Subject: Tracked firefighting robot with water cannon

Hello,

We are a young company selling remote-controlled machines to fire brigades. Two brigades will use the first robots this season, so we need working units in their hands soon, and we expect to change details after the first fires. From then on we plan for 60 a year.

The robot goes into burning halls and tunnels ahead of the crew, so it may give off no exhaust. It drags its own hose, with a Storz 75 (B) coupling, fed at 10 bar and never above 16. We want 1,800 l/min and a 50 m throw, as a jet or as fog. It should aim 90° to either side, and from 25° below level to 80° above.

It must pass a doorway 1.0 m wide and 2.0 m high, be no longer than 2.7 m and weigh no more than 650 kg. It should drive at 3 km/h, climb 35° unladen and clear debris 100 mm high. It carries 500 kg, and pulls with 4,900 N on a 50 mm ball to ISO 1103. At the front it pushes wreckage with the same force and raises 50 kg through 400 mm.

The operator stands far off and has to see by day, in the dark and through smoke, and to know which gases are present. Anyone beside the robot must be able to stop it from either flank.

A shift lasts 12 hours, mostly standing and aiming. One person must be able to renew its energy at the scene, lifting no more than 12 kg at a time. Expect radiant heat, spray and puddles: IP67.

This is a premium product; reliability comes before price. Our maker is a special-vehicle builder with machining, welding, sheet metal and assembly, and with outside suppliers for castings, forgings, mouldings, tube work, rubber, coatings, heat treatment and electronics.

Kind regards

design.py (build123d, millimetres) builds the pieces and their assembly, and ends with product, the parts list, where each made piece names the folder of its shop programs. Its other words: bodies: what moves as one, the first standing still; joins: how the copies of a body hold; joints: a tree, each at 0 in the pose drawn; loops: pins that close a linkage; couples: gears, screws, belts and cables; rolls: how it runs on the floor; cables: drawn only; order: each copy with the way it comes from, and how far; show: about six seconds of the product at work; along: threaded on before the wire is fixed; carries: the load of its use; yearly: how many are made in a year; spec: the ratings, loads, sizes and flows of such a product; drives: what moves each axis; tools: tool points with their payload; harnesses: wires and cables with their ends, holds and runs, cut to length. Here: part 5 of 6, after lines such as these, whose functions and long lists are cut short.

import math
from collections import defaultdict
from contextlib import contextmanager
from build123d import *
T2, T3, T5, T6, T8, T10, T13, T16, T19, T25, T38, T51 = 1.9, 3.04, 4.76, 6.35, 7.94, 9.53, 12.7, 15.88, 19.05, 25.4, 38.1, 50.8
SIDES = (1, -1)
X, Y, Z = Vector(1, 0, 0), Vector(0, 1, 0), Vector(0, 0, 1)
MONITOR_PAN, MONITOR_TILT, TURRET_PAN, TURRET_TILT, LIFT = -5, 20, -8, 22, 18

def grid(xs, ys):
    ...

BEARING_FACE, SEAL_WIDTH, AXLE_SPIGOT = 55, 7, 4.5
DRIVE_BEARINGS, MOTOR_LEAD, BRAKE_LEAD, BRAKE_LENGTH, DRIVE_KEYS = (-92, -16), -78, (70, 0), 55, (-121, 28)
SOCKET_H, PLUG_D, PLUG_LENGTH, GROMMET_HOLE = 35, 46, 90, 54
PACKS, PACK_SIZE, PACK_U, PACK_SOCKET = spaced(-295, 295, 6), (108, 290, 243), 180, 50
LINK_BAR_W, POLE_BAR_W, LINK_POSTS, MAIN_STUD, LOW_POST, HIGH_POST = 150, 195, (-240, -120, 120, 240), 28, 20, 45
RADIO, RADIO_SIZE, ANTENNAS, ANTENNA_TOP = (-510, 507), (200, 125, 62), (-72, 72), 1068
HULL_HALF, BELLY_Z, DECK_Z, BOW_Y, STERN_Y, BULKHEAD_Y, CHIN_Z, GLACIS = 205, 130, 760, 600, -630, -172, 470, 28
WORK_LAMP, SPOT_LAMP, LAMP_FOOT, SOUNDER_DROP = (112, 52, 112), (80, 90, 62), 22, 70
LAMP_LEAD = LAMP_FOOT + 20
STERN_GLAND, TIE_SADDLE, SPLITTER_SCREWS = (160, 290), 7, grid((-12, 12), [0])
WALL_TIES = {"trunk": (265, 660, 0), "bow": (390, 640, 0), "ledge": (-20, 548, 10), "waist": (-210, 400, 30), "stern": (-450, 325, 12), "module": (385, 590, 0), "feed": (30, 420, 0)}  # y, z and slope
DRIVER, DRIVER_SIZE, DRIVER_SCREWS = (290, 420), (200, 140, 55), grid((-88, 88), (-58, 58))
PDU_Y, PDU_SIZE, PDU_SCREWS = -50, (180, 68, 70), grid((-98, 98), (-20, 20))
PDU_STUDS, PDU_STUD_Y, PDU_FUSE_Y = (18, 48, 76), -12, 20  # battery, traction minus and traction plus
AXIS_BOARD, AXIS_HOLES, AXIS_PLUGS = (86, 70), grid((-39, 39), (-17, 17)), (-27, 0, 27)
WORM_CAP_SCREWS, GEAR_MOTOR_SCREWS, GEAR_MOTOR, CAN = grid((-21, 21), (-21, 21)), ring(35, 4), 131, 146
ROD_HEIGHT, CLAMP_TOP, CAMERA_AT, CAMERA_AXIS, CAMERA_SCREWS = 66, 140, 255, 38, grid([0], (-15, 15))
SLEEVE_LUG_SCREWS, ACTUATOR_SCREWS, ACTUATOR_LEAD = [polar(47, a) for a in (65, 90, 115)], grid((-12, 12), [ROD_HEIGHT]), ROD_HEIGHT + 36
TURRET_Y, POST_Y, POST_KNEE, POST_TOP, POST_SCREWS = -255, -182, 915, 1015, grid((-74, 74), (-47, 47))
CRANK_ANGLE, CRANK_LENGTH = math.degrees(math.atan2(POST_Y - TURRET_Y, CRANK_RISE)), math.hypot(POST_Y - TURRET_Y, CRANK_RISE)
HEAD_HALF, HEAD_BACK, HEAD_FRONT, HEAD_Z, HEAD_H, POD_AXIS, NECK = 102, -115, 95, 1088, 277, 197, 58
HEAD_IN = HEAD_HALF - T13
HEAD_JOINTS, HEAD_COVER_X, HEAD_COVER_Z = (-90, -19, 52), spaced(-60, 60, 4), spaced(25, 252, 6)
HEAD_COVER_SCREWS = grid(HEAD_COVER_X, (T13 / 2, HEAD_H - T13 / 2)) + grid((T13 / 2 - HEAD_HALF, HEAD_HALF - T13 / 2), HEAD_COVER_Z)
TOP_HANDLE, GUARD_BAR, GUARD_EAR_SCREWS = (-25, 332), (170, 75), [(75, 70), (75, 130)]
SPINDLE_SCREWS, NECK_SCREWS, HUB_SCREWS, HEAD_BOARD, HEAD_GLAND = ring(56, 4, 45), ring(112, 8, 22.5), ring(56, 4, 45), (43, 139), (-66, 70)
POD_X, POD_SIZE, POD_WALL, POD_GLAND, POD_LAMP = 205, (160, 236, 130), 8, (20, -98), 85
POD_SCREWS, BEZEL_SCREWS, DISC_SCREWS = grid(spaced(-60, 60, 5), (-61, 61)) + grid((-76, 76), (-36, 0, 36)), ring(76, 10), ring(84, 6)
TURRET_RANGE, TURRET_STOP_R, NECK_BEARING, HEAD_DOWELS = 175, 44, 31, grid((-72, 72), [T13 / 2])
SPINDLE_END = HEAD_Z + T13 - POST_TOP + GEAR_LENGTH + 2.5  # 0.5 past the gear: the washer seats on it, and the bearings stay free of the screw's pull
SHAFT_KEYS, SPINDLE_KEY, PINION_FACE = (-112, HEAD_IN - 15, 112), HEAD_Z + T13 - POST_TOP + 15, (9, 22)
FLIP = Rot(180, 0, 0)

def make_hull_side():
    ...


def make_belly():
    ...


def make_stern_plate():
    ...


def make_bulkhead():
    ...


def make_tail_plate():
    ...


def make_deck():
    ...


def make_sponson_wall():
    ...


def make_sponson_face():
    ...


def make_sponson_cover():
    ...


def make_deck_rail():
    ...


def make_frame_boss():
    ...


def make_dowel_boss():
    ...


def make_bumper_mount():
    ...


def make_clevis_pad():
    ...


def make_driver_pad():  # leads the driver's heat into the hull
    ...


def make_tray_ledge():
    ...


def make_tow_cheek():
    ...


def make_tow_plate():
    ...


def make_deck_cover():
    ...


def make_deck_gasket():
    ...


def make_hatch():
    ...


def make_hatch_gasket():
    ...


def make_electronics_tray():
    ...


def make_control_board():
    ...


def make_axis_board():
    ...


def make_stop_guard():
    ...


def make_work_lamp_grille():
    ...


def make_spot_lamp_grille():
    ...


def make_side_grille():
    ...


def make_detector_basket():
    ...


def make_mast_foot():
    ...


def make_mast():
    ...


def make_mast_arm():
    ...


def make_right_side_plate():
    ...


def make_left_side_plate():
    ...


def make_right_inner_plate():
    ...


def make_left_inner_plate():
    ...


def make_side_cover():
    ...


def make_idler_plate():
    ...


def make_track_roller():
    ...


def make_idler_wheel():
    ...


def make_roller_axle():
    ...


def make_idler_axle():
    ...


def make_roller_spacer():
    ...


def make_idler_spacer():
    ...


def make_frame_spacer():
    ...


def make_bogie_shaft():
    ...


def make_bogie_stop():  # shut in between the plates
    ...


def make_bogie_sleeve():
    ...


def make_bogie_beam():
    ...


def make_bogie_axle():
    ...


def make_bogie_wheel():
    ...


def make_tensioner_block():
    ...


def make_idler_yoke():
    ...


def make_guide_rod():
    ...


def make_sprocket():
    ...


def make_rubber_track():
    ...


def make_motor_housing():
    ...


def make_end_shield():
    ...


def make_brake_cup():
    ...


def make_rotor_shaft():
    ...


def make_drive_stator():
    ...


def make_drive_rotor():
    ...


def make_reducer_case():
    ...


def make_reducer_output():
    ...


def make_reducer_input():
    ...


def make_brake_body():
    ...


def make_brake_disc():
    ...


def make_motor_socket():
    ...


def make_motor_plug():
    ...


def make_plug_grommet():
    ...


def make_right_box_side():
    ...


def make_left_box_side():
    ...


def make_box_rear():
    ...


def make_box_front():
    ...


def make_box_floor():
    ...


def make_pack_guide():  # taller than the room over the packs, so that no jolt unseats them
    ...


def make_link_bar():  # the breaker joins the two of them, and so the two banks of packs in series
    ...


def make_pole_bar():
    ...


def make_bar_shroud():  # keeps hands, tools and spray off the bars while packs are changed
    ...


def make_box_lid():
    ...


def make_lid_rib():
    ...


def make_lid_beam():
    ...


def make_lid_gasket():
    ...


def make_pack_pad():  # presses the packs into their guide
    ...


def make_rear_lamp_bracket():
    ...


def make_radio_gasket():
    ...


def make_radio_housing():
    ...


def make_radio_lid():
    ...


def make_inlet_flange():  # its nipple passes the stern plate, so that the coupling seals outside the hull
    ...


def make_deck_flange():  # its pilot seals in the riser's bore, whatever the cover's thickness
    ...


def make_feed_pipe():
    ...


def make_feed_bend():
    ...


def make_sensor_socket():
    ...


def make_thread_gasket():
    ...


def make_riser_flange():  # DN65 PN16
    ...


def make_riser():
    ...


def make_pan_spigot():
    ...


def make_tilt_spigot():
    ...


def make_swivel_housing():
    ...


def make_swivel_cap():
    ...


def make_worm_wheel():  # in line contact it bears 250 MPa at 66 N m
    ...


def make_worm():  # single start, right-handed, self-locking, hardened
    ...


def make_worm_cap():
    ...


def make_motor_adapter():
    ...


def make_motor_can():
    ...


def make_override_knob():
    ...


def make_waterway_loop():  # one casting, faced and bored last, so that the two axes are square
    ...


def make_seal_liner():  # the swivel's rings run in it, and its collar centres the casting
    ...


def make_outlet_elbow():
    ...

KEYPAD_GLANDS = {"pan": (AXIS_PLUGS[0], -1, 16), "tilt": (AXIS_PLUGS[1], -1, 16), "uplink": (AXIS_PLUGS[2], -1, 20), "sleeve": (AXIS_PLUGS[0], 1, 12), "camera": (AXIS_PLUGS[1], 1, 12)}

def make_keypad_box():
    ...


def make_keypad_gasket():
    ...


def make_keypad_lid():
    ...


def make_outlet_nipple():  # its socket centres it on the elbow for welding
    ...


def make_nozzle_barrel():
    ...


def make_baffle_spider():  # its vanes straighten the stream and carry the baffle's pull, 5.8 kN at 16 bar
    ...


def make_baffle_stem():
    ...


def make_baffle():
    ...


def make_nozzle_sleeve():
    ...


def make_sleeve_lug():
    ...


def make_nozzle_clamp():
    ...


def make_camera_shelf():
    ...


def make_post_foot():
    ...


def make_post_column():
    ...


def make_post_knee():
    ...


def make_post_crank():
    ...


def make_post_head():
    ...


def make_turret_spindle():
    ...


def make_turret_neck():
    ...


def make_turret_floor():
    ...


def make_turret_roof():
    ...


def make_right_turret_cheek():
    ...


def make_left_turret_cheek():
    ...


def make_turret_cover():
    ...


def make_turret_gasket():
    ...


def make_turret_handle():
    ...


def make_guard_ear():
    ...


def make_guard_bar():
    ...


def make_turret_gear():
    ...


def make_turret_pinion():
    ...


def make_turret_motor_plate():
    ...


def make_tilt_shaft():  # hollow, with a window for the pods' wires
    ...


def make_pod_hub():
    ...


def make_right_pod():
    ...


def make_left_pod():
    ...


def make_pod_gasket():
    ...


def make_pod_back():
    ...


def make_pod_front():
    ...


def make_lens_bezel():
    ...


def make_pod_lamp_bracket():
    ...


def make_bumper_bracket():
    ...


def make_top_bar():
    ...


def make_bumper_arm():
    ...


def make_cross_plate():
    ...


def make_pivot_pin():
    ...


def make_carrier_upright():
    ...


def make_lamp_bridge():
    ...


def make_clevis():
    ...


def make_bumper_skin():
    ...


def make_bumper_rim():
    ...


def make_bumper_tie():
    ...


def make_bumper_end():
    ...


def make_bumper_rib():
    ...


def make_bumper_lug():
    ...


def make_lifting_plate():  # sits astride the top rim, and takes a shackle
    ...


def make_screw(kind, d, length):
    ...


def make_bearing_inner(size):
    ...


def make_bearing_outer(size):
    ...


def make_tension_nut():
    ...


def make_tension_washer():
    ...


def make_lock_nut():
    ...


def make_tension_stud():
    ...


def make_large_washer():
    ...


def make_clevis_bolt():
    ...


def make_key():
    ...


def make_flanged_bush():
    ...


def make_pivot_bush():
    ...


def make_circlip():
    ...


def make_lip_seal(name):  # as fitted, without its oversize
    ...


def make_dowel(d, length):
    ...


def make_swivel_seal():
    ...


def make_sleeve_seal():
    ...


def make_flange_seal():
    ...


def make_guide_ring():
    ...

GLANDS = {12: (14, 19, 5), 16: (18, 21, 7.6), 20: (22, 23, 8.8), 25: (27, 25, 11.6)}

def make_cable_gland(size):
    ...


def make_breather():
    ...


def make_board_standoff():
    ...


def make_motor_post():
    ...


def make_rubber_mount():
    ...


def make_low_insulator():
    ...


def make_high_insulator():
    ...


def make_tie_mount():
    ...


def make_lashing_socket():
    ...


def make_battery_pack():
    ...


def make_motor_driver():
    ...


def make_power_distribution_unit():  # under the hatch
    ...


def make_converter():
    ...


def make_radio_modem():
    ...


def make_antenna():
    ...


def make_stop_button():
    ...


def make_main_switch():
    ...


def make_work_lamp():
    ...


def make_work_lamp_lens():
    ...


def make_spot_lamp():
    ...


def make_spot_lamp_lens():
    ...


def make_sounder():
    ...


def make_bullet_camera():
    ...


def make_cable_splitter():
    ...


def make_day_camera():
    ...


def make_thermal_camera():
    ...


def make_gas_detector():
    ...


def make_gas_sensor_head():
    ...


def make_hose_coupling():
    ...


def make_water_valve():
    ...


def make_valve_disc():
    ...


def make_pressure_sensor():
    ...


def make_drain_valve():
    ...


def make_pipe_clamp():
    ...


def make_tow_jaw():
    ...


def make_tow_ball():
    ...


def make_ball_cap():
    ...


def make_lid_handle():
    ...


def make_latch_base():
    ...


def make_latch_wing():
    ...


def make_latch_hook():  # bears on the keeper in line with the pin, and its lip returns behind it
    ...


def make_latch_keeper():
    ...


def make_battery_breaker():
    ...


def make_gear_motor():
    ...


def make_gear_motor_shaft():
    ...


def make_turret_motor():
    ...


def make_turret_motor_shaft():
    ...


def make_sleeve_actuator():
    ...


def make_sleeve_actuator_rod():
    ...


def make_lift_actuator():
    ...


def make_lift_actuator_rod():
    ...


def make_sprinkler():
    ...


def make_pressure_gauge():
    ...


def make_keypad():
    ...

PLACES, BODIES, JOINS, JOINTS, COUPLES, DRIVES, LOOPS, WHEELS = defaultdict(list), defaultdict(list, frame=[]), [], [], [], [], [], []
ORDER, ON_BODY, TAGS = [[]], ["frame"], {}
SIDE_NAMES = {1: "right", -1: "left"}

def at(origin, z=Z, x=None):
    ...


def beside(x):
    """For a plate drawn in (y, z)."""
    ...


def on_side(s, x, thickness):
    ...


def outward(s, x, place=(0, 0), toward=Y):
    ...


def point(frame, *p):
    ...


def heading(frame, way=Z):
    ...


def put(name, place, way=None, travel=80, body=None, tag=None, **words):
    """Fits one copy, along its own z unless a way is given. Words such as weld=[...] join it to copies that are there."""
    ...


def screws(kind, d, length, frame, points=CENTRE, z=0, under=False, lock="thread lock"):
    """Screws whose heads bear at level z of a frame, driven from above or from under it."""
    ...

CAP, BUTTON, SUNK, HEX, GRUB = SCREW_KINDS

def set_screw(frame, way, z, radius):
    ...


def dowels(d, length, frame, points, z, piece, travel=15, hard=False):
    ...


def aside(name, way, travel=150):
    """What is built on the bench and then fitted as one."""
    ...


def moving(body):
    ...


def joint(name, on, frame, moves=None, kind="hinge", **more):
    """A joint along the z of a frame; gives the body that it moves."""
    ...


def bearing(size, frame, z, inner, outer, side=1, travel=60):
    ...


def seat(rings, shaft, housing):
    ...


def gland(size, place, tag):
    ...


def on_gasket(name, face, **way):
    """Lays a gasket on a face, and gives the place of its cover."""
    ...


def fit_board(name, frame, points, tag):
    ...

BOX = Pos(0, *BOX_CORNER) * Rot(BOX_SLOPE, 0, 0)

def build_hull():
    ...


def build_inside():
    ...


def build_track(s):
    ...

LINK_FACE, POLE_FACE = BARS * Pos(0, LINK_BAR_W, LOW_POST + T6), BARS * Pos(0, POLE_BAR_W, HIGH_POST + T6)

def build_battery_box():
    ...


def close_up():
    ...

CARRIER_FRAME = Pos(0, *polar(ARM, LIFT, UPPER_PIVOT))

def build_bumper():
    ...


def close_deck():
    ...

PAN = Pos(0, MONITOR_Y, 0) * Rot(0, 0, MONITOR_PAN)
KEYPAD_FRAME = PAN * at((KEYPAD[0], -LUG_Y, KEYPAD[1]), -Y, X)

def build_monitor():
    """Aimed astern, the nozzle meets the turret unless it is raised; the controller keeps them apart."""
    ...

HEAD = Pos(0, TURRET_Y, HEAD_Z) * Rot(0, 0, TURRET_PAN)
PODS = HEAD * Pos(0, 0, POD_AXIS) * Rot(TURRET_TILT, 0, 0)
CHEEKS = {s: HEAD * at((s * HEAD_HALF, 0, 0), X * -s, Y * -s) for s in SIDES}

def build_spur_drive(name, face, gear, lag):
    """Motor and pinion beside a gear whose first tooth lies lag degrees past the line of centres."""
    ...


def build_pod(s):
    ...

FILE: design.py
def build_turret():
    joint("turret pan", "frame", HEAD, "turret", range=[-TURRET_RANGE - TURRET_PAN, TURRET_RANGE - TURRET_PAN])
    joint("turret tilt", "turret", PODS * beside(0), "pods", range=[-45 - TURRET_TILT, 45 - TURRET_TILT])
    base, top = Pos(0, POST_Y, DECK_Z), Pos(0, TURRET_Y, POST_TOP)
    floor = HEAD_Z + T13 - POST_TOP
    with aside("post", Z):
        last = put("Post foot", base)
        for name, place in (("Post column", base * Pos(0, 0, T10)), ("Post knee", Pos(0, POST_Y, POST_KNEE - T5)),
                            ("Post crank", Pos(0, POST_Y, POST_KNEE) * Rot(CRANK_ANGLE, 0, 0)), ("Post head", top * Pos(0, 0, -T10))):
            last = put(name, place, Z, weld=[last])
    screws(BUTTON, 8, 20, base, POST_SCREWS, T10)
    spindle = put("Turret spindle", top)
    screws(BUTTON, 8, 20, top, SPINDLE_SCREWS, 11)
    dowels(4, 16, top, [(TURRET_STOP_R, 0)], 3, spindle, hard=True)
    with moving("turret"):
        with aside("neck set", Z, 110):
            neck = put("Turret neck", HEAD)
            seat(bearing("6005", top, NECK_BEARING, "frame", "turret", -1), spindle, neck)
            put("Spindle seal", top * Pos(0, 0, NECK_BEARING - 1 - SEAL_WIDTH), -Z, press=[neck])
            plate_copy = put("Turret floor", HEAD)
            screws(CAP, 5, 16, HEAD, NECK_SCREWS, -6, under=True)
        for s in SIDES:
            dowels(4, 16, CHEEKS[s] * Rot(0, 180, 0), HEAD_DOWELS, -T13 - 9, plate_copy, hard=True)
        seat(bearing("6005", top, floor - 10, "frame", "turret"), spindle, plate_copy)
        with moving("frame"):
            put("Key", top * Pos(12.5, 0, SPINDLE_KEY), X, 10, press=[spindle])
            gear = put("Turret gear", top * Pos(0, 0, floor + 2))
            put("Large washer", top * Pos(0, 0, SPINDLE_END))
            screws(BUTTON, 8, 20, top, z=SPINDLE_END + 3)
            set_screw(top, Y, floor + 10, 12.5)
        build_spur_drive("turret pan", HEAD * Pos(0, 0, T13), gear, -TURRET_PAN)
        gland(20, HEAD * Pos(*HEAD_GLAND) * FLIP, "turret gland")
        for s, side in SIDE_NAMES.items():
            face = CHEEKS[s] * Pos(0, POD_AXIS, T13)
            with aside(f"{side} turret side", heading(face, -Z), 260):
                cheek = put(f"{side.title()} turret cheek", CHEEKS[s])
                seat(bearing("6005", face, -10, "pods", "turret"), "Tilt shaft-1", cheek)
                if s > 0:
                    with moving("pods"):
                        shaft = put("Tilt shaft", PODS * beside(0), heading(face))
                        put("Key", PODS * beside(SHAFT_KEYS[1]) * Pos(12.5, 0), heading(PODS, Y), 10, press=[shaft])
                        wheel = PODS * at((HEAD_IN - 2, 0, 0), -X, Y)
                        gear = put("Turret gear", wheel, travel=230)
                        set_screw(wheel, Y, 8, 12.5)
                    build_spur_drive("turret tilt", face, gear, 180 - TURRET_TILT)
                else:
                    fit_board("Axis board", CHEEKS[s] * Pos(*HEAD_BOARD, T13), AXIS_HOLES, "turret board")
            screws(BUTTON, 6, 25, HEAD * beside(s * HEAD_HALF), grid(HEAD_JOINTS, [T13 / 2]), under=s < 0)
        put("Turret roof", HEAD * Pos(0, 0, HEAD_H - T13), travel=100)
        put("Turret handle", HEAD * at((0, *TOP_HANDLE), X), Z)
        for s in SIDES:
            wall = HEAD * beside(s * HEAD_HALF)
            screws(BUTTON, 6, 25, wall, grid(HEAD_JOINTS, [HEAD_H - T13 / 2]), under=s < 0)
            screws(BUTTON, 8, 25, wall, [TOP_HANDLE], under=s < 0)
            put("Guard ear", HEAD * on_side(s, HEAD_HALF, T5), heading(HEAD, X * s))
            screws(BUTTON, 6, 16, wall, GUARD_EAR_SCREWS, s * T5, under=s < 0)
    with moving("pods"):
        for s in SIDES:
            build_pod(s)
        for s in SIDES:
            back = on_gasket("Pod gasket", PODS * at((s * POD_X, -POD_SIZE[1] / 2, 0), -Y, X))
            put("Pod back", back)
            screws(BUTTON, 4, 12, back, POD_SCREWS, T5)
    with moving("turret"):
        for face in (HEAD * at((0, HEAD_BACK, HEAD_H / 2), -Y, X), HEAD * at((0, HEAD_FRONT, HEAD_H / 2), Y, -X)):
            cover = on_gasket("Turret gasket", face, travel=110) * Pos(0, -HEAD_H / 2)
            put("Turret cover", cover, travel=110)
            screws(BUTTON, 4, 12, cover, HEAD_COVER_SCREWS, T5)
        put("Guard bar", HEAD * at((0, *GUARD_BAR), X), heading(HEAD, Y), 40)
        for s in SIDES:
            screws(BUTTON, 8, 20, HEAD * outward(s, HEAD_HALF + T5, GUARD_BAR))


build_hull()
build_inside()
for side_sign in SIDES:
    build_track(side_sign)
build_battery_box()
for pack, pack_x in enumerate(PACKS):
    put("Battery pack", BOX * Pos(pack_x, PACK_U), travel=280, tag=f"pack {pack}")
build_bumper()
close_deck()
build_monitor()
build_turret()
close_up()


# ---------------------------------------------------------------- Wiring

def lamp_nets(rail):
    return [net for name in ("FRONT", "SIDE", "REAR", "HORN") for net in (rail, name + "_LOW")]


def module_nets(rail, *pictures):
    """Two pairs for the supply, one for CAN, and one for each picture with a return of its own."""
    return [rail, "GND", rail, "GND", "CANH", "CANL", *[name and name + kind for name in pictures for kind in ("_VIDEO", "_RETURN")]]


def camera_nets(picture):
    return ["CAMERA_24V", "GND", picture + "_VIDEO", picture + "_RETURN", "RS485_A", "RS485_B", "CAMERA_24V", "LAMP_LOW"]


# Socket: reference, nets from pin 1, and its place on the board
CONTROL_SOCKETS = {
    "supply": ("J1", ["GND", "+24V"], (55, -54)),
    "coil": ("J2", ["STOP_A", "COIL_LOW"], (20, -54)),
    "right driver": ("J3", ["STOP_B", "GND", "CANH", "CANL"], (75, 54)),
    "left driver": ("J4", ["STOP_B", "GND", "CANH", "CANL"], (-75, 54)),
    "right stop": ("J5", ["STOP_24V", "LOOP_A", "STOP_24V", "LOOP_B"], (84, -18)),
    "left stop": ("J6", ["LOOP_A", "STOP_A", "LOOP_B", "STOP_B"], (-84, -18)),
    "right lamps": ("J7", lamp_nets("RIGHT_24V"), (84, 28)),
    "left lamps": ("J8", lamp_nets("LEFT_24V"), (-84, 28)),
    "monitor": ("J9", module_nets("MONITOR_24V", "NOZZLE", None), (-52, 54)),
    "turret": ("J10", module_nets("TURRET_24V", "THERMAL", "DAY"), (-84, -42)),
    "radio": ("J11", ["RADIO_24V", "GND", "CANH", "CANL", "VIDEO", "GND"], (84, -40)),
    "lift": ("J12", ["LIFT_M1", "LIFT_M2", "+3V3", "GND", "LIFT_POT", None], (36, 54)),
    "bumper": ("J13", ["BUMPER_24V", "GND", "BUMPER_VIDEO", "BUMPER_RETURN", "FRONT_LOW", None], (-26, 54)),
    "gas": ("J14", ["GAS_24V", "GND", "CANH", "CANL"], (-84, 4)),
    "valve": ("J15", ["VALVE_24V", "GND", "CANH", "CANL"], (-55, -54)),
    "pressure": ("J16", ["SENSOR_24V", "PRESSURE_LOOP"], (16, 54)),
}
AXIS_SOCKETS = {  # the monitor leaves J6 free, and the turret J4 and J7
    "pan": ("J1", ["PAN_M1", "PAN_M2", "PAN_A", "+3V3", "PAN_B", "GND"]),
    "tilt": ("J2", ["TILT_M1", "TILT_M2", "TILT_A", "+3V3", "TILT_B", "GND"]),
    "uplink": ("J3", module_nets("+24V", "FIRST", "SECOND")),
    "sleeve": ("J4", ["SLEEVE_M1", "SLEEVE_M2", "+3V3", "GND", "SLEEVE_POT", None]),
    "camera": ("J5", camera_nets("FIRST")),
    "second camera": ("J6", camera_nets("SECOND")),
    "keys": ("J7", ["KEYS", "GND"]),
}

# Rails
#   51.8 V, 157 A: two banks of three packs (52 A, 60 A fuse and 10 mm2 each), in series through the 175 A breaker; 50 mm2 to the distribution unit
#   Traction, 2 x 73 A: 100 A fuses behind the contactor; 25 mm2 to each motor driver, and 16 mm2 to its motor
#   24 V, 25 A: converter, behind a 15 A fuse, turned on by the main switch; AWG12 to the control board, which fuses each outlet
#   Monitor, 7.3 A running and 9.9 A at the bridges' limits: a 10 A blade fuse under the hatch, and two pairs of 0.5 mm2
#   3.3 V, 1 A: a regulator on each board, for controller, encoders and potentiometers
# Loads
#   Track motors with Hall sensors, and their brakes: motor drivers; a hybrid cable and plug each
#   Stop buttons: channel A lies in the contactor's coil circuit, channel B in the drivers' torque enable, the lift bridge's enable
#     and the switch that feeds monitor, turret and water valve; the brakes and the valve close without power
#   Water valve (CAN) and pressure sensor (4 to 20 mA): control board, which also carries the inclinometer; a lead each
#   Bumper lift: bridge on the control board; lift cable
#   Lamps and sounders: low-side switches on the control board; a lamp loom on each hull wall, and the bumper cable
#   Absolute encoders: clock on the A line, data on the B line of their motor's lead, each paired with a supply line
#   Monitor pan, tilt and pattern motors, keypad and nozzle camera: axis board in the keypad box; monitor cable
#   Turret pan and tilt motors, cameras (zoom, focus and range by RS-485) and their lamps (low-side switch): axis board in the turret; turret cable
#   Radio and gas detector: CAN and 24 V from the control board; a cable each
HARNESSES, CONDUIT = [], "conduit 12"
COLOURS = ("brown", "blue", "white", "black", "grey", "pink", "green", "yellow", "violet", "orange")
# Kind and diameter
UPLINK_CABLE = ("10x0.5 screened twisted pair robot cable", 8.8)
LAMP_CABLE, SIGNAL_CABLE, PATTERN_CABLE = ("2x0.5 silicone cable", 5), ("4x0.25 screened twisted pair robot cable", 5), ("6x0.25 robot cable", 5)
MODULE_CABLE, LIFT_CABLE, RADIO_CABLE = ("6x0.5 screened twisted pair robot cable", 7.6), ("5x0.75 robot cable", 7.6), ("6x0.5 screened twisted pair cable", 7.6)


def end(tag, place, out, by="lead", row=None, **more):
    copy, frame = TAGS[tag]
    return {"on": copy, "by": by, "at": point(frame, *place), "out": heading(frame, out), **({"row": heading(frame, row)} if row else {}), **more}


def plug(name, board="control board"):
    return {"board": TAGS[board][0], "ref": {**CONTROL_SOCKETS, **AXIS_SOCKETS}[name][0], "fitted_in_place": True, "keyed": "marker sleeve and length"}


def gripped(name):
    copy, frame = TAGS[name + " gland"]
    return {"by": copy, "at": point(frame, 0, 0, GLANDS[int(copy[13:15])][1] - 4), "along": heading(frame)}


def cuffed(name):
    """A gland, and just outside it the end of a conduit."""
    hold = gripped(name)
    return [hold, 12, {"at": list(Vector(hold["at"]) + Vector(hold["along"]) * 12), "along": hold["along"]}]


def tied(name, d=5):
    copy, frame = TAGS[name + " tie"]
    return {"tie": copy, "at": point(frame, 0, 0, TIE_SADDLE + d / 2 + 0.2), "along": heading(frame, X)}


def cable(kind, a, b, nets, amps, first=1):
    """The first two cores carry the load, and share it with the next two if these repeat them."""
    pairs = 1 + (nets[:2] == nets[2:4])
    cores = [[net, str(first + k), str(k + 1), COLOURS[k], amps / pairs if k < 2 * pairs else 0.05] for k, net in enumerate(nets) if net]
    return {"kind": kind[0], "d": kind[1], "from": a, "to": b, "cores": cores}


def harness(name, after, ends, holds, runs, **conductors):
    HARNESSES.append({"name": name.capitalize(), "after": TAGS[after][0] if after in TAGS else after, "ends": ends, "holds": holds, "runs": runs, **conductors})


def link(name, after, way, nets=(), amps=0.3, kind=None, wire=None, **conductors):
    """A harness between two ends; its way lists the holds in turn, and between them free length, cover and points."""
    holds, runs = {}, [{"via": ["a"]}]
    for item in way[1:-1]:
        if isinstance(item, dict):
            holds[hold := f"hold {len(runs)}"] = item
            runs[-1]["via"].append(hold)
            runs.append({"via": [hold]})
        elif isinstance(item, str):
            runs[-1]["cover"] = item
        else:
            runs[-1]["via"].append(item)
    runs[-1]["via"].append("b")
    if kind:
        conductors["cables"] = [cable(kind, "a", "b", nets, amps)]
    if wire:
        colour = lambda k, net: "black" if net in ("GND", "B-") else ("red", *COLOURS[1:3], *COLOURS[4:])[k * (len(nets) > 2)]
        conductors["wires"] = [[net, f"a.{k + 1}", f"b.{k + 1}", f"{wire} {colour(k, net)}", amps if k < 2 else 0.05] for k, net in enumerate(nets) if net]
    harness(name, after, {"a": way[0], "b": way[-1]}, holds, runs, **conductors)


def nets_of(name):
    return {**CONTROL_SOCKETS, **AXIS_SOCKETS}[name][1]


def uplink_nets(name):
    return [a if a in (b, None) else f"{a}>{b}" for a, b in zip(nets_of(name), nets_of("uplink"))]


def ring_on(bar, face, x, stud=6):
    return {"on": TAGS[f"{'right' if x > 0 else 'left'} {bar}"][0], "by": f"ring M{stud}", "at": point(face, x, 0, 0), "out": heading(face, -Y), "row": heading(face)}

def ring_on_unit(x):
    return end(PDU, (x, PDU_STUD_Y, PDU_SIZE[2]), -Y, "ring M8", Z)


def wire_battery():
    for k, x in enumerate(PACKS):
        ends = {"pack": end(f"pack {k}", (0, PACK_SIZE[1] / 2 + 6, PACK_SOCKET), Y, "SB50", X, amps=90), "link": ring_on("link", LINK_FACE, x), "pole": ring_on("pole", POLE_FACE, x)}
        plus, minus = (("B+", "pole"), ("MID", "link")) if x > 0 else (("MID", "link"), ("B-", "pole"))
        harness(f"pack lead {k + 1}", "pack 5", ends, {}, [["pack", 160, point(BOX, x, 435, 65), "link"], ["pack", 180, point(BOX, x, 412, 75), "pole"]],
                wires=[[net, f"pack.{pin}", bar + ".1", f"10 mm2 silicone {colour}", 52] for pin, (net, bar), colour in ((1, plus, "red"), (2, minus, "black"))])
    for s, name, net, colour in ((1, "plus", "B+", "red"), (-1, "minus", "B-", "black")):
        link(f"main {name} lead", "Tow ball", [ring_on("pole", POLE_FACE, s * MAIN_STUD, 8), 180, gripped(name), 390, [s * 26, -205, 405], [s * 22, -140, 450], [s * 18, -130, 560], ring_on_unit(s * PDU_STUDS[0])],
             wires=[[net, "a.1", "b.1", f"50 mm2 silicone {colour}", 157]])
    link("converter feed", "control board", [end(PDU, (-76, PDU_FUSE_Y, PDU_SIZE[2]), Z, "ferrule", X, pitch=7), 165, "twisted", [-100, -15, 635], [-122, 20, 590], end("Converter", (-80, 0, 30), -X, "ferrule", Y, pitch=7)],
         ["AUX+", "B-"], 11, wire="2.5 mm2 silicone")
    link("board supply", "control board", [plug("supply"), 180, "twisted", [75, 62, 620], [122, 30, 595], end("Converter", (80, 0, 30), X, "ferrule", Y, pitch=8)],
         nets_of("supply"), 23, wire="AWG12 silicone")
    link("main switch lead", "Main switch", [end("Converter", (75, -15, 50), Z, "JST XH 2", Y), 210, end("Main switch", (0, 0, -36), -Z)], ["ON", "ON_RETURN"], 0.01, wire="AWG24 flex")
    link("contactor coil", "control board", [plug("coil"), 190, "twisted", [30, 40, 635], [60, -10, 640], end(PDU, (76, PDU_FUSE_Y, PDU_SIZE[2]), Z, "ferrule", X, pitch=4)], nets_of("coil"), wire="0.5 mm2")
    link("valve cable", "@electronics", [plug("valve"), 425, [-60, 40, 665], [-105, -90, 660], tied("left bulkhead"), 235, [-110, -145, 400], end("Water valve", (115, -40, 0), -Y)], nets_of("valve"), 0.9, SIGNAL_CABLE)
    link("pressure lead", "@electronics", [plug("pressure"), 140, end("Pressure sensor", (0, 0, 45), Z)], nets_of("pressure"), 0.02, ("2x0.25 screened cable", 4.5))
    link("radio cable", "Tow ball", [plug("radio"), 415, [88, 70, 650], [112, -90, 640], tied("right bulkhead", 7.6), 280, [114, -180, 415], [114, -240, 402], gripped("tail"),
                                     345, point(BOX, 150, 398, 95), point(BOX, 300, 402, 104), tied("box", 7.6), 193, end("Radio modem", (0, 0, 25), -Z)], nets_of("radio"), 0.5, RADIO_CABLE)
    for k, x in enumerate(ANTENNAS):
        link(f"antenna lead {k + 1}", "antenna 1", [end(f"antenna {k}", (0, 0, -10), -Z), 75, end("Radio modem", (math.copysign(42, x), -8, 28), X * math.copysign(1, x), "SMA")],
             cables=[{"kind": "coax RG178", "d": 1.8, "from": "a", "to": "b"}])


def wire_side(s):
    side = SIDE_NAMES[s]
    driver, half = f"{side} driver", DRIVER_SIZE[0] / 2
    ends = {"minus": ring_on_unit(s * PDU_STUDS[1]), "plus": ring_on_unit(s * PDU_STUDS[2]), "driver": end(driver, (-half, 0, 24), -X, row=Y * -s, pitch=12)}
    harness(f"{side} traction feed", "@electronics", ends, {"tie": tied(f"{side} feed", 16)},
            [*[[name, length, [s * x, -122, 550], [s * (x + 40), -90, 450], "tie"] for name, x, length in zip(ends, PDU_STUDS[1:], (380, 360))], ["tie", 170, "driver"]],
            wires=[["TRACTION+", "plus.1", "driver.1", "25 mm2 silicone red", 73], ["B-", "minus.1", "driver.2", "25 mm2 silicone black", 73]])
    link(f"{side} driver control", "@electronics", [plug(driver), 230, [s * 95, 210, 615], [s * 140, 245, 590], end(driver, (-40, -s * 49, 30), Y * -s, "M12 4")], nets_of(driver), 0.1, SIGNAL_CABLE)
    phases = [(net, colour, 65) for net, colour in zip("UVW", ("brown", "black", "grey"))]
    signals = list(zip(("HALL_5V", "HALL_GND", "HALL_U", "HALL_V", "HALL_W", "WINDING_HEAT", "BRAKE+", "BRAKE-"), COLOURS, [0.02] * 6 + [1.3] * 2))
    cores = [[net, str(k), str(k), f"{colour} {16 if k < 4 else 0.5} mm2", amps] for k, (net, colour, amps) in enumerate(phases + signals, 1)]
    motor_plug = {**end(f"{side} motor plug", (0, 0, PLUG_LENGTH), Z, "M40 11"), "on": TAGS[f"{side} motor socket"][0], "drawn": TAGS[f"{side} motor plug"][0]}
    link(f"{side} motor cable", f"{side} motor plug", [end(driver, (-12, -s * 49, 28), Y * -s), 360, [s * 158, 300, 545], [s * 158, 351, 565], [s * 157, 422, 480], motor_plug],
         cables=[{"kind": "11x16 silicone hybrid motor cable", "d": 20, "from": "a", "to": "b", "cores": cores}])  # 3 x 16 and 8 x 0.5 mm2
    ends = {"socket": end(f"{side} motor socket", (0, 0, 15), -Z, "solder", X, pitch=1.6), "stator": end(f"{side} stator", (62, 0, MOTOR_LEAD - 2), X),
            "brake": end(f"{side} brake", (*BRAKE_LEAD, 35), -Z, "ferrule", Y, pitch=5)}
    pins = [f"stator.{k}" for k in range(1, 10)] + ["brake.1", "brake.2"]
    harness(f"{side} motor wires", f"{side} brake", ends, {}, [["socket", 55, "stator"], ["socket", 95, point(TAGS[f"{side} stator"][1], 74, 0, MOTOR_LEAD - 9), "brake"]],
            wires=[[net, f"socket.{k}", pin, f"{'10 mm2 silicone' if k < 4 else 'AWG24 PTFE'} {colour}", amps] for k, ((net, colour, amps), pin) in enumerate(zip(phases + signals, pins), 1)])
    link(f"{side} stop cable", "@electronics", [plug(f"{side} stop"), 400, [s * 115, 85, 635], [s * 220, -50, 630], end(f"{side} stop", (0, 0, -47), -Z)], nets_of(f"{side} stop"), 0.3, SIGNAL_CABLE)
    work_lead, sealed = (0, -WORK_LAMP[1] / 2, LAMP_LEAD), {"by": "Deutsch 2", "row": X, "fitted_in_place": True, "keyed": "length"}
    ends = {"board": plug(f"{side} lamps"), "front": end(f"{side} front lamp", SPOT_LEAD, -Y, **sealed), "side": end(f"{side} side lamp", work_lead, -Y, **sealed),
            "rear": end(f"{side} rear lamp", work_lead, -Y), "horn": end(f"{side} sounder", (0, -30, SOUNDER_DROP), -Y, **sealed)}
    holds = {**{name: tied(f"{side} {name}", {"trunk": 12, "bow": 8.5}.get(name, 5)) for name in WALL_TIES if name not in ("module", "feed")}, "front gland": gripped(f"bow {side} lamp"),
             "side gland": gripped(f"{side} side lamp"), "rear gland": gripped(f"{side} rear lamp"), "horn gland": gripped(f"{side} sounder")}
    runs = [["board", 210, [s * 115, 175, 640], "trunk"], ["trunk", 165, [s * 160, 335, 700], "side gland", 64, "side"], ["trunk", 130, "bow"],
            ["bow", 150, [s * 160, 452, 672], "horn gland", 39, "horn"], ["bow", 255, [s * 175, 500, 655], "front gland", 51, "front"],
            ["board", 280, [s * 120, 150, 610], [s * 180, 70, 552], "ledge", 255, "waist", 265, "stern", 210, "rear gland", 205, [s * 185, -700, 320], [s * 235, -690, 380], "rear"]]
    harness(f"{side} lamp loom", "Tow ball", ends, holds, runs, cables=[cable(LAMP_CABLE, "board", name, nets_of(f"{side} lamps")[2 * k:2 * k + 2], amps, 2 * k + 1)
                                                                        for k, (name, amps) in enumerate({"front": 0.45, "side": 1.15, "rear": 1.15, "horn": 0.15}.items())])


def wire_bumper():
    done, nets = "@bumper lights", nets_of("bumper")
    link("lift cable", done, [plug("lift"), 305, [60, 215, 635], [150, 300, 615], tied("right module", 7.6), 250, gripped("bow lift"), 185, [125, 690, 620], end("Lift actuator", (40, -35, 72), X)], nets_of("lift"), 4, LIFT_CABLE)
    link("bumper cable", done, [plug("bumper"), 315, [-55, 215, 638], [-150, 300, 615], tied("left module", 7.6), 290, *cuffed("bow bumper"), 520, CONDUIT, [-80, 790, 715], tied("arm", 16.6), 305, [-50, 1190, 845], end(SPLITTER, (-28, 16, 16), Y)], nets, 1, MODULE_CABLE)
    link("bumper camera lead", done, [end(SPLITTER, (28, 16, 16), Y), 160, point(CARRIER_FRAME, 30, -100, 5), end("bumper camera", CAMERA_SOCKET, -Y, "M12 4")], nets[:4], 0.15, SIGNAL_CABLE)
    for s, side in SIDE_NAMES.items():
        link(f"{side} bumper lamp lead", done, [end(SPLITTER, (s * 45, 0, 16), X * s), 170, point(CARRIER_FRAME, s * 100, -35, -12), point(CARRIER_FRAME, s * 125, -58, 20), end(f"{side} bumper lamp", SPOT_LEAD, -Y)],
             nets[::4], 0.45, LAMP_CABLE)


def wire_gas():
    link("gas cable", "@sensor mast", [plug("gas"), 235, gripped("deck gas"), 235, [-160, 110, 880], [-205, 110, 915], end("Gas detector", (28, 93, 80), Z)], nets_of("gas"), 0.25, SIGNAL_CABLE)
    link("gas sensor lead", "@sensor mast", [end("Gas detector", (0, -45, 80), Z, "M12 4"), 150, end("Gas sensor head", (0, -21, 0), -Z)], nets_of("gas"), 0.05, SIGNAL_CABLE)


def wire_monitor():
    def from_keypad(name):
        return [plug(name, "monitor board"), 50 + 3 * (KEYPAD_GLANDS[name][2] > 12), gripped(f"keypad {name}")]

    done = "@nozzle camera set"
    link("monitor cable", done, [plug("monitor"), 255, *cuffed("deck monitor"), 720, CONDUIT, [-175, 180, 910], [-90, 90, 900], [0, 170, 940], *cuffed("keypad uplink")[::-1], 55, plug("uplink", "monitor board")], uplink_nets("monitor"), 7.3, UPLINK_CABLE)
    for name, loop in (("pan", [550, point(PAN, 0, -150, 1005), point(PAN, 170, -110, 1020), point(PAN, 285, 20, 1065)]), ("tilt", [165, point(PAN, 32, -84, 1008)])):
        link(f"monitor {name} lead", done, [*from_keypad(name), *loop, gripped(f"{name} can"), 45, end(f"{name.title()} motor", (0, 0, 12 - GEAR_MOTOR), -Z)], nets_of(name), {"pan": 3.8, "tilt": 1.9}[name], MODULE_CABLE)
    link("pattern lead", done, [*from_keypad("sleeve"), 400, point(PAN, -75, -90, 1390), point(PAN, -55, 30, 1425), end("Sleeve actuator", (0, ACTUATOR_LEAD, 0), -Z)], nets_of("sleeve"), 1.4, PATTERN_CABLE)
    link("nozzle camera lead", done, [*from_keypad("camera"), 440, point(PAN, 15, -125, 1400), point(PAN, 0, -30, 1480), end("nozzle camera", CAMERA_SOCKET, -Y, "M12 4")], nets_of("camera")[:4], 0.15, SIGNAL_CABLE)


def wire_turret():
    done = "@left camera set"
    link("turret cable", done, [plug("turret"), 305, *cuffed("deck turret"), 660, CONDUIT, [-175, -110, 930], [-230, -230, 900], [-130, -260, 960], *cuffed("turret")[::-1], 117, plug("uplink", "turret board")], uplink_nets("turret"), 3.3, UPLINK_CABLE)
    for name, out, way in (("pan", (-82, -15.75, -16.5), [(0, -65, 70), (-55, -10, 62)]), ("tilt", (-82, 0, -32.25), [(-25, -35, 100), (-50, 25, 68)])):
        link(f"turret {name} lead", done, [plug(name, "turret board"), 180, "braid", *[point(HEAD, *p) for p in way[::-1]], end(f"turret {name} motor", out, -Y if name == "pan" else -Z)],
             nets_of(name), 1, wire="AWG24 flex")
    for s, side, name in ((1, "right", "camera"), (-1, "left", "second camera")):
        camera = f"{side} pod camera"
        way = [point(HEAD, -45, 55 - 12 * s, 225), *[point(PODS, s * x, y, 0) for x, y in ((8, 30), (35, 0), (130, 0), (190, 10))]]
        link(f"{side} pod wires", done, [plug(name, "turret board"), 375, "twisted", *way, end(camera, (-s * 12, 0, -60), -Z, "JST PH 8", X, fitted_in_place=True, keyed="length")], nets_of(name), 0.65, wire="AWG24 flex")
        link(f"{side} pod lamp lead", done, [end(camera, (s * 12, -10, -60), -Z, "JST XH 2", X, fitted_in_place=True, mm2=0.5), 195, gripped(f"{side} pod"), 77, end(f"{side} pod lamp", SPOT_LEAD, -Y)], ["LAMP+", "LAMP-"], 0.45, LAMP_CABLE)


SPOT_LEAD, CAMERA_SOCKET = (0, -SPOT_LAMP[1] / 2, SPOT_LAMP[2] / 2), (0, -55, CAMERA_AXIS)
PDU, SPLITTER = "Power distribution unit", "Cable splitter"
wire_battery()
for side_sign in SIDES:
    wire_side(side_sign)
wire_bumper()
wire_gas()
wire_monitor()
link("keypad lead", "@nozzle camera set", [plug("keys", "monitor board"), 90, point(KEYPAD_FRAME, 20, 35, 48), end("Keypad", (0, 0, 0), -Z)], nets_of("keys"), 0.01, wire="AWG26 flex")
wire_turret()


def copies(name, shape):
    return [place * shape for place in PLACES[name]]


if __name__ == "__main__":
    assembly = Compound(children=[
        *copies("Belly", make_belly()),  # Belly
        *copies("Hull side", make_hull_side()),  # Hull side
        *copies("Stern plate", make_stern_plate()),  # Stern plate
        *copies("Dowel boss", make_dowel_boss()),  # Dowel boss
        *copies("Frame boss", make_frame_boss()),  # Frame boss
        *copies("Driver pad", make_driver_pad()),  # Driver pad
        *copies("Tray ledge", make_tray_ledge()),  # Tray ledge
        *copies("Bulkhead", make_bulkhead()),  # Bulkhead
        *copies("Tail plate", make_tail_plate()),  # Tail plate
        *copies("Deck", make_deck()),  # Deck
        *copies("Sponson wall", make_sponson_wall()),  # Sponson wall
        *copies("Sponson face", make_sponson_face()),  # Sponson face
        *copies("Bumper mount", make_bumper_mount()),  # Bumper mount
        *copies("Clevis pad", make_clevis_pad()),  # Clevis pad
        *copies("Tow cheek", make_tow_cheek()),  # Tow cheek
        *copies("Tow plate", make_tow_plate()),  # Tow plate
        *copies("Stop guard", make_stop_guard()),  # Stop guard
        *copies("Work lamp grille", make_work_lamp_grille()),  # Work lamp grille
        *copies("Spot lamp grille", make_spot_lamp_grille()),  # Spot lamp grille
        *copies("Side grille", make_side_grille()),  # Side grille
        *copies("Sponson cover", make_sponson_cover()),  # Sponson cover
        *copies("Inlet flange", make_inlet_flange()),  # Inlet flange
        *copies("Feed pipe", make_feed_pipe()),  # Feed pipe
        *copies("Thread gasket", make_thread_gasket()),  # Thread gasket
        *copies("Feed bend", make_feed_bend()),  # Feed bend
        *copies("Deck flange", make_deck_flange()),  # Deck flange
        *copies("Sensor socket", make_sensor_socket()),  # Sensor socket
        *copies("Electronics tray", make_electronics_tray()),  # Electronics tray
        *copies("Control board", make_control_board()),  # Control board
        *copies("Right inner plate", make_right_inner_plate()),  # Right inner plate
        *copies("Motor housing", make_motor_housing()),  # Motor housing
        *copies("Rotor shaft", make_rotor_shaft()),  # Rotor shaft
        *copies("End shield", make_end_shield()),  # End shield
        *copies("Brake cup", make_brake_cup()),  # Brake cup
        *copies("Sprocket", make_sprocket()),  # Sprocket
        *copies("Track roller", make_track_roller()),  # Track roller
        *copies("Roller axle", make_roller_axle()),  # Roller axle
        *copies("Roller spacer", make_roller_spacer()),  # Roller spacer
        *copies("Frame spacer", make_frame_spacer()),  # Frame spacer
        *copies("Bogie stop", make_bogie_stop()),  # Bogie stop
        *copies("Bogie shaft", make_bogie_shaft()),  # Bogie shaft
        *copies("Tensioner block", make_tensioner_block()),  # Tensioner block
        *copies("Bogie sleeve", make_bogie_sleeve()),  # Bogie sleeve
        *copies("Bogie beam", make_bogie_beam()),  # Bogie beam
        *copies("Bogie axle", make_bogie_axle()),  # Bogie axle
        *copies("Bogie wheel", make_bogie_wheel()),  # Bogie wheel
        *copies("Idler yoke", make_idler_yoke()),  # Idler yoke
        *copies("Guide rod", make_guide_rod()),  # Guide rod
        *copies("Idler plate", make_idler_plate()),  # Idler plate
        *copies("Idler wheel", make_idler_wheel()),  # Idler wheel
        *copies("Idler axle", make_idler_axle()),  # Idler axle
        *copies("Idler spacer", make_idler_spacer()),  # Idler spacer
        *copies("Right side plate", make_right_side_plate()),  # Right side plate
        *copies("Side cover", make_side_cover()),  # Side cover
        *copies("Left inner plate", make_left_inner_plate()),  # Left inner plate
        *copies("Left side plate", make_left_side_plate()),  # Left side plate
        *copies("Box floor", make_box_floor()),  # Box floor
        *copies("Right box side", make_right_box_side()),  # Right box side
        *copies("Left box side", make_left_box_side()),  # Left box side
        *copies("Box rear", make_box_rear()),  # Box rear
        *copies("Box front", make_box_front()),  # Box front
        *copies("Pack guide", make_pack_guide()),  # Pack guide
        *copies("Link bar", make_link_bar()),  # Link bar
        *copies("Pole bar", make_pole_bar()),  # Pole bar
        *copies("Rear lamp bracket", make_rear_lamp_bracket()),  # Rear lamp bracket
        *copies("Radio housing", make_radio_housing()),  # Radio housing
        *copies("Bumper bracket", make_bumper_bracket()),  # Bumper bracket
        *copies("Clevis", make_clevis()),  # Clevis
        *copies("Cross plate", make_cross_plate()),  # Cross plate
        *copies("Bumper arm", make_bumper_arm()),  # Bumper arm
        *copies("Pivot pin", make_pivot_pin()),  # Pivot pin
        *copies("Top bar", make_top_bar()),  # Top bar
        *copies("Carrier upright", make_carrier_upright()),  # Carrier upright
        *copies("Lamp bridge", make_lamp_bridge()),  # Lamp bridge
        *copies("Bumper skin", make_bumper_skin()),  # Bumper skin
        *copies("Bumper rim", make_bumper_rim()),  # Bumper rim
        *copies("Bumper rib", make_bumper_rib()),  # Bumper rib
        *copies("Bumper end", make_bumper_end()),  # Bumper end
        *copies("Bumper lug", make_bumper_lug()),  # Bumper lug
        *copies("Lifting plate", make_lifting_plate()),  # Lifting plate
        *copies("Bumper tie", make_bumper_tie()),  # Bumper tie
        *copies("Deck gasket", make_deck_gasket()),  # Deck gasket
        *copies("Deck cover", make_deck_cover()),  # Deck cover
        *copies("Deck rail", make_deck_rail()),  # Deck rail
        *copies("Detector basket", make_detector_basket()),  # Detector basket
        *copies("Mast foot", make_mast_foot()),  # Mast foot
        *copies("Mast", make_mast()),  # Mast
        *copies("Mast arm", make_mast_arm()),  # Mast arm
        *copies("Riser flange", make_riser_flange()),  # Riser flange
        *copies("Riser", make_riser()),  # Riser
        *copies("Pan spigot", make_pan_spigot()),  # Pan spigot
        *copies("Swivel cap", make_swivel_cap()),  # Swivel cap
        *copies("Swivel housing", make_swivel_housing()),  # Swivel housing
        *copies("Waterway loop", make_waterway_loop()),  # Waterway loop
        *copies("Seal liner", make_seal_liner()),  # Seal liner
        *copies("Outlet elbow", make_outlet_elbow()),  # Outlet elbow
        *copies("Outlet nipple", make_outlet_nipple()),  # Outlet nipple
        *copies("Tilt spigot", make_tilt_spigot()),  # Tilt spigot
        *copies("Worm", make_worm()),  # Worm
        *copies("Worm cap", make_worm_cap()),  # Worm cap
        *copies("Override knob", make_override_knob()),  # Override knob
        *copies("Motor adapter", make_motor_adapter()),  # Motor adapter
        *copies("Motor can", make_motor_can()),  # Motor can
        *copies("Keypad box", make_keypad_box()),  # Keypad box
        *copies("Axis board", make_axis_board()),  # Axis board
        *copies("Nozzle barrel", make_nozzle_barrel()),  # Nozzle barrel
        *copies("Baffle spider", make_baffle_spider()),  # Baffle spider
        *copies("Baffle stem", make_baffle_stem()),  # Baffle stem
        *copies("Nozzle clamp", make_nozzle_clamp()),  # Nozzle clamp
        *copies("Nozzle sleeve", make_nozzle_sleeve()),  # Nozzle sleeve
        *copies("Sleeve lug", make_sleeve_lug()),  # Sleeve lug
        *copies("Baffle", make_baffle()),  # Baffle
        *copies("Camera shelf", make_camera_shelf()),  # Camera shelf
        *copies("Keypad gasket", make_keypad_gasket()),  # Keypad gasket
        *copies("Keypad lid", make_keypad_lid()),  # Keypad lid
        *copies("Post foot", make_post_foot()),  # Post foot
        *copies("Post column", make_post_column()),  # Post column
        *copies("Post knee", make_post_knee()),  # Post knee
        *copies("Post crank", make_post_crank()),  # Post crank
        *copies("Post head", make_post_head()),  # Post head
        *copies("Turret spindle", make_turret_spindle()),  # Turret spindle
        *copies("Turret neck", make_turret_neck()),  # Turret neck
        *copies("Turret floor", make_turret_floor()),  # Turret floor
        *copies("Turret gear", make_turret_gear()),  # Turret gear
        *copies("Turret motor plate", make_turret_motor_plate()),  # Turret motor plate
        *copies("Turret pinion", make_turret_pinion()),  # Turret pinion
        *copies("Right turret cheek", make_right_turret_cheek()),  # Right turret cheek
        *copies("Tilt shaft", make_tilt_shaft()),  # Tilt shaft
        *copies("Left turret cheek", make_left_turret_cheek()),  # Left turret cheek
        *copies("Turret roof", make_turret_roof()),  # Turret roof
        *copies("Turret handle", make_turret_handle()),  # Turret handle
        *copies("Guard ear", make_guard_ear()),  # Guard ear
        *copies("Pod hub", make_pod_hub()),  # Pod hub
        *copies("Right pod", make_right_pod()),  # Right pod
        *copies("Pod lamp bracket", make_pod_lamp_bracket()),  # Pod lamp bracket
        *copies("Pod gasket", make_pod_gasket()),  # Pod gasket
        *copies("Pod front", make_pod_front()),  # Pod front
        *copies("Lens bezel", make_lens_bezel()),  # Lens bezel
        *copies("Left pod", make_left_pod()),  # Left pod
        *copies("Pod back", make_pod_back()),  # Pod back
        *copies("Turret gasket", make_turret_gasket()),  # Turret gasket
        *copies("Turret cover", make_turret_cover()),  # Turret cover
        *copies("Guard bar", make_guard_bar()),  # Guard bar
        *copies("Radio gasket", make_radio_gasket()),  # Radio gasket
        *copies("Radio lid", make_radio_lid()),  # Radio lid
        *copies("Hatch gasket", make_hatch_gasket()),  # Hatch gasket
        *copies("Hatch", make_hatch()),  # Hatch
        *copies("Bar shroud", make_bar_shroud()),  # Bar shroud
        *copies("Box lid", make_box_lid()),  # Box lid
        *copies("Lid rib", make_lid_rib()),  # Lid rib
        *copies("Lid beam", make_lid_beam()),  # Lid beam
        *copies("Lid gasket", make_lid_gasket()),  # Lid gasket
        *copies("Pack pad", make_pack_pad()),  # Pack pad
        *copies("Tie mount", make_tie_mount()),  # Tie mount
        *copies("Cable gland M12", make_cable_gland(12)),  # Cable gland M12
        *copies("Cable gland M16", make_cable_gland(16)),  # Cable gland M16
        *copies("Plug grommet", make_plug_grommet()),  # Plug grommet
        *copies("Motor driver", make_motor_driver()),  # Motor driver
        *copies("Stop button", make_stop_button()),  # Stop button
        *copies("Work lamp", make_work_lamp()),  # Work lamp
        *copies("Work lamp lens", make_work_lamp_lens()),  # Work lamp lens
        *copies("Spot lamp", make_spot_lamp()),  # Spot lamp
        *copies("Spot lamp lens", make_spot_lamp_lens()),  # Spot lamp lens
        *copies("Sounder", make_sounder()),  # Sounder
        *copies("Water valve", make_water_valve()),  # Water valve
        *copies("Valve disc", make_valve_disc()),  # Valve disc
        *copies("Hose coupling", make_hose_coupling()),  # Hose coupling
        *copies("Drain valve", make_drain_valve()),  # Drain valve
        *copies("Pipe clamp", make_pipe_clamp()),  # Pipe clamp
        *copies("Pressure sensor", make_pressure_sensor()),  # Pressure sensor
        *copies("Rubber mount", make_rubber_mount()),  # Rubber mount
        *copies("Power distribution unit", make_power_distribution_unit()),  # Power distribution unit
        *copies("Converter", make_converter()),  # Converter
        *copies("Board standoff", make_board_standoff()),  # Board standoff
        *copies("Shaft seal", make_lip_seal("Shaft seal")),  # Shaft seal
        *copies("Bearing 6005 inner", make_bearing_inner("6005")),  # Bearing 6005 inner
        *copies("Bearing 6005 outer", make_bearing_outer("6005")),  # Bearing 6005 outer
        *copies("Drive stator", make_drive_stator()),  # Drive stator
        *copies("Motor socket", make_motor_socket()),  # Motor socket
        *copies("Drive rotor", make_drive_rotor()),  # Drive rotor
        *copies("Key", make_key()),  # Key
        *copies("Brake body", make_brake_body()),  # Brake body
        *copies("Brake disc", make_brake_disc()),  # Brake disc
        *copies("Reducer case", make_reducer_case()),  # Reducer case
        *copies("Reducer output", make_reducer_output()),  # Reducer output
        *copies("Reducer input", make_reducer_input()),  # Reducer input
        *copies("Bearing 6004 inner", make_bearing_inner("6004")),  # Bearing 6004 inner
        *copies("Bearing 6004 outer", make_bearing_outer("6004")),  # Bearing 6004 outer
        *copies("Roller seal", make_lip_seal("Roller seal")),  # Roller seal
        *copies("Flanged bush", make_flanged_bush()),  # Flanged bush
        *copies("Tension stud", make_tension_stud()),  # Tension stud
        *copies("Tension nut", make_tension_nut()),  # Tension nut
        *copies("Tension washer", make_tension_washer()),  # Tension washer
        *copies("Bearing 6205 inner", make_bearing_inner("6205")),  # Bearing 6205 inner
        *copies("Bearing 6205 outer", make_bearing_outer("6205")),  # Bearing 6205 outer
        *copies("Idler seal", make_lip_seal("Idler seal")),  # Idler seal
        *copies("Motor plug", make_motor_plug()),  # Motor plug
        *copies("Rubber track", make_rubber_track()),  # Rubber track
        *copies("Lashing socket", make_lashing_socket()),  # Lashing socket
        *copies("Cable gland M25", make_cable_gland(25)),  # Cable gland M25
        *copies("Breather", make_breather()),  # Breather
        *copies("Low insulator", make_low_insulator()),  # Low insulator
        *copies("Battery breaker", make_battery_breaker()),  # Battery breaker
        *copies("High insulator", make_high_insulator()),  # High insulator
        *copies("Latch base", make_latch_base()),  # Latch base
        *copies("Latch wing", make_latch_wing()),  # Latch wing
        *copies("Latch hook", make_latch_hook()),  # Latch hook
        *copies("Radio modem", make_radio_modem()),  # Radio modem
        *copies("Antenna", make_antenna()),  # Antenna
        *copies("Tow ball", make_tow_ball()),  # Tow ball
        *copies("Tow jaw", make_tow_jaw()),  # Tow jaw
        *copies("Ball cap", make_ball_cap()),  # Ball cap
        *copies("Battery pack", make_battery_pack()),  # Battery pack
        *copies("Lift actuator", make_lift_actuator()),  # Lift actuator
        *copies("Lift actuator rod", make_lift_actuator_rod()),  # Lift actuator rod
        *copies("Clevis bolt", make_clevis_bolt()),  # Clevis bolt
        *copies("Lock nut", make_lock_nut()),  # Lock nut
        *copies("Pivot bush", make_pivot_bush()),  # Pivot bush
        *copies("Large washer", make_large_washer()),  # Large washer
        *copies("Cable splitter", make_cable_splitter()),  # Cable splitter
        *copies("Bullet camera", make_bullet_camera()),  # Bullet camera
        *copies("Cable gland M20", make_cable_gland(20)),  # Cable gland M20
        *copies("Main switch", make_main_switch()),  # Main switch
        *copies("Gas detector", make_gas_detector()),  # Gas detector
        *copies("Gas sensor head", make_gas_sensor_head()),  # Gas sensor head
        *copies("Flange seal", make_flange_seal()),  # Flange seal
        *copies("Swivel seal", make_swivel_seal()),  # Swivel seal
        *copies("Bearing 6814 inner", make_bearing_inner("6814")),  # Bearing 6814 inner
        *copies("Bearing 6814 outer", make_bearing_outer("6814")),  # Bearing 6814 outer
        *copies("Worm wheel", make_worm_wheel()),  # Worm wheel
        *copies("Circlip", make_circlip()),  # Circlip
        *copies("Bearing 6202 inner", make_bearing_inner("6202")),  # Bearing 6202 inner
        *copies("Bearing 6202 outer", make_bearing_outer("6202")),  # Bearing 6202 outer
        *copies("Worm seal", make_lip_seal("Worm seal")),  # Worm seal
        *copies("Pan motor", make_gear_motor()),  # Pan motor
        *copies("Pan motor shaft", make_gear_motor_shaft()),  # Pan motor shaft
        *copies("Tilt motor", make_gear_motor()),  # Tilt motor
        *copies("Tilt motor shaft", make_gear_motor_shaft()),  # Tilt motor shaft
        *copies("Sprinkler", make_sprinkler()),  # Sprinkler
        *copies("Pressure gauge", make_pressure_gauge()),  # Pressure gauge
        *copies("Sleeve actuator", make_sleeve_actuator()),  # Sleeve actuator
        *copies("Sleeve actuator rod", make_sleeve_actuator_rod()),  # Sleeve actuator rod
        *copies("Guide ring", make_guide_ring()),  # Guide ring
        *copies("Sleeve seal", make_sleeve_seal()),  # Sleeve seal
        *copies("Keypad", make_keypad()),  # Keypad
        *copies("Spindle seal", make_lip_seal("Spindle seal")),  # Spindle seal
        *copies("Motor post", make_motor_post()),  # Motor post
        *copies("Turret motor", make_turret_motor()),  # Turret motor
        *copies("Turret motor shaft", make_turret_motor_shaft()),  # Turret motor shaft
        *copies("Hub seal", make_lip_seal("Hub seal")),  # Hub seal
        *copies("Thermal camera", make_thermal_camera()),  # Thermal camera
        *copies("Day camera", make_day_camera()),  # Day camera
        *copies("Latch keeper", make_latch_keeper()),  # Latch keeper
        *copies("Lid handle", make_lid_handle()),  # Lid handle
        *copies("Button screw M10x30", make_screw("Button screw", 10, 30)),  # Button screw M10x30
        *copies("Button screw M10x35", make_screw("Button screw", 10, 35)),  # Button screw M10x35
        *copies("Button screw M3x6", make_screw("Button screw", 3, 6)),  # Button screw M3x6
        *copies("Button screw M3x8", make_screw("Button screw", 3, 8)),  # Button screw M3x8
        *copies("Button screw M4x10", make_screw("Button screw", 4, 10)),  # Button screw M4x10
        *copies("Button screw M4x12", make_screw("Button screw", 4, 12)),  # Button screw M4x12
        *copies("Button screw M4x20", make_screw("Button screw", 4, 20)),  # Button screw M4x20
        *copies("Button screw M5x12", make_screw("Button screw", 5, 12)),  # Button screw M5x12
        *copies("Button screw M5x16", make_screw("Button screw", 5, 16)),  # Button screw M5x16
        *copies("Button screw M5x20", make_screw("Button screw", 5, 20)),  # Button screw M5x20
        *copies("Button screw M5x8", make_screw("Button screw", 5, 8)),  # Button screw M5x8
        *copies("Button screw M6x10", make_screw("Button screw", 6, 10)),  # Button screw M6x10
        *copies("Button screw M6x12", make_screw("Button screw", 6, 12)),  # Button screw M6x12
        *copies("Button screw M6x16", make_screw("Button screw", 6, 16)),  # Button screw M6x16
        *copies("Button screw M6x20", make_screw("Button screw", 6, 20)),  # Button screw M6x20
        *copies("Button screw M6x25", make_screw("Button screw", 6, 25)),  # Button screw M6x25
        *copies("Button screw M6x35", make_screw("Button screw", 6, 35)),  # Button screw M6x35
        *copies("Button screw M8x12", make_screw("Button screw", 8, 12)),  # Button screw M8x12
        *copies("Button screw M8x16", make_screw("Button screw", 8, 16)),  # Button screw M8x16
        *copies("Button screw M8x20", make_screw("Button screw", 8, 20)),  # Button screw M8x20
        *copies("Button screw M8x25", make_screw("Button screw", 8, 25)),  # Button screw M8x25
        *copies("Button screw M8x30", make_screw("Button screw", 8, 30)),  # Button screw M8x30
        *copies("Button screw M8x40", make_screw("Button screw", 8, 40)),  # Button screw M8x40
        *copies("Cap screw M10x35", make_screw("Cap screw", 10, 35)),  # Cap screw M10x35
        *copies("Cap screw M12x25", make_screw("Cap screw", 12, 25)),  # Cap screw M12x25
        *copies("Cap screw M12x35", make_screw("Cap screw", 12, 35)),  # Cap screw M12x35
        *copies("Cap screw M12x40", make_screw("Cap screw", 12, 40)),  # Cap screw M12x40
        *copies("Cap screw M3x10", make_screw("Cap screw", 3, 10)),  # Cap screw M3x10
        *copies("Cap screw M4x12", make_screw("Cap screw", 4, 12)),  # Cap screw M4x12
        *copies("Cap screw M4x20", make_screw("Cap screw", 4, 20)),  # Cap screw M4x20
        *copies("Cap screw M4x25", make_screw("Cap screw", 4, 25)),  # Cap screw M4x25
        *copies("Cap screw M5x16", make_screw("Cap screw", 5, 16)),  # Cap screw M5x16
        *copies("Cap screw M5x30", make_screw("Cap screw", 5, 30)),  # Cap screw M5x30
        *copies("Cap screw M5x8", make_screw("Cap screw", 5, 8)),  # Cap screw M5x8
        *copies("Cap screw M6x12", make_screw("Cap screw", 6, 12)),  # Cap screw M6x12
        *copies("Cap screw M6x16", make_screw("Cap screw", 6, 16)),  # Cap screw M6x16
        *copies("Cap screw M6x25", make_screw("Cap screw", 6, 25)),  # Cap screw M6x25
        *copies("Cap screw M6x35", make_screw("Cap screw", 6, 35)),  # Cap screw M6x35
        *copies("Cap screw M6x65", make_screw("Cap screw", 6, 65)),  # Cap screw M6x65
        *copies("Cap screw M8x20", make_screw("Cap screw", 8, 20)),  # Cap screw M8x20
        *copies("Cap screw M8x25", make_screw("Cap screw", 8, 25)),  # Cap screw M8x25
        *copies("Cap screw M8x65", make_screw("Cap screw", 8, 65)),  # Cap screw M8x65
        *copies("Cap screw M8x90", make_screw("Cap screw", 8, 90)),  # Cap screw M8x90
        *copies("Countersunk screw M10x30", make_screw("Countersunk screw", 10, 30)),  # Countersunk screw M10x30
        *copies("Countersunk screw M6x16", make_screw("Countersunk screw", 6, 16)),  # Countersunk screw M6x16
        *copies("Countersunk screw M6x20", make_screw("Countersunk screw", 6, 20)),  # Countersunk screw M6x20
        *copies("Countersunk screw M8x20", make_screw("Countersunk screw", 8, 20)),  # Countersunk screw M8x20
        *copies("Dowel 4x16", make_dowel(4, 16)),  # Dowel 4x16
        *copies("Dowel 6x12", make_dowel(6, 12)),  # Dowel 6x12
        *copies("Dowel 6x24", make_dowel(6, 24)),  # Dowel 6x24
        *copies("Dowel 8x16", make_dowel(8, 16)),  # Dowel 8x16
        *copies("Hex bolt M16x30", make_screw("Hex bolt", 16, 30)),  # Hex bolt M16x30
        *copies("Hex bolt M16x40", make_screw("Hex bolt", 16, 40)),  # Hex bolt M16x40
        *copies("Hex bolt M16x45", make_screw("Hex bolt", 16, 45)),  # Hex bolt M16x45
        *copies("Set screw M5x10", make_screw("Set screw", 5, 10)),  # Set screw M5x10
    ])
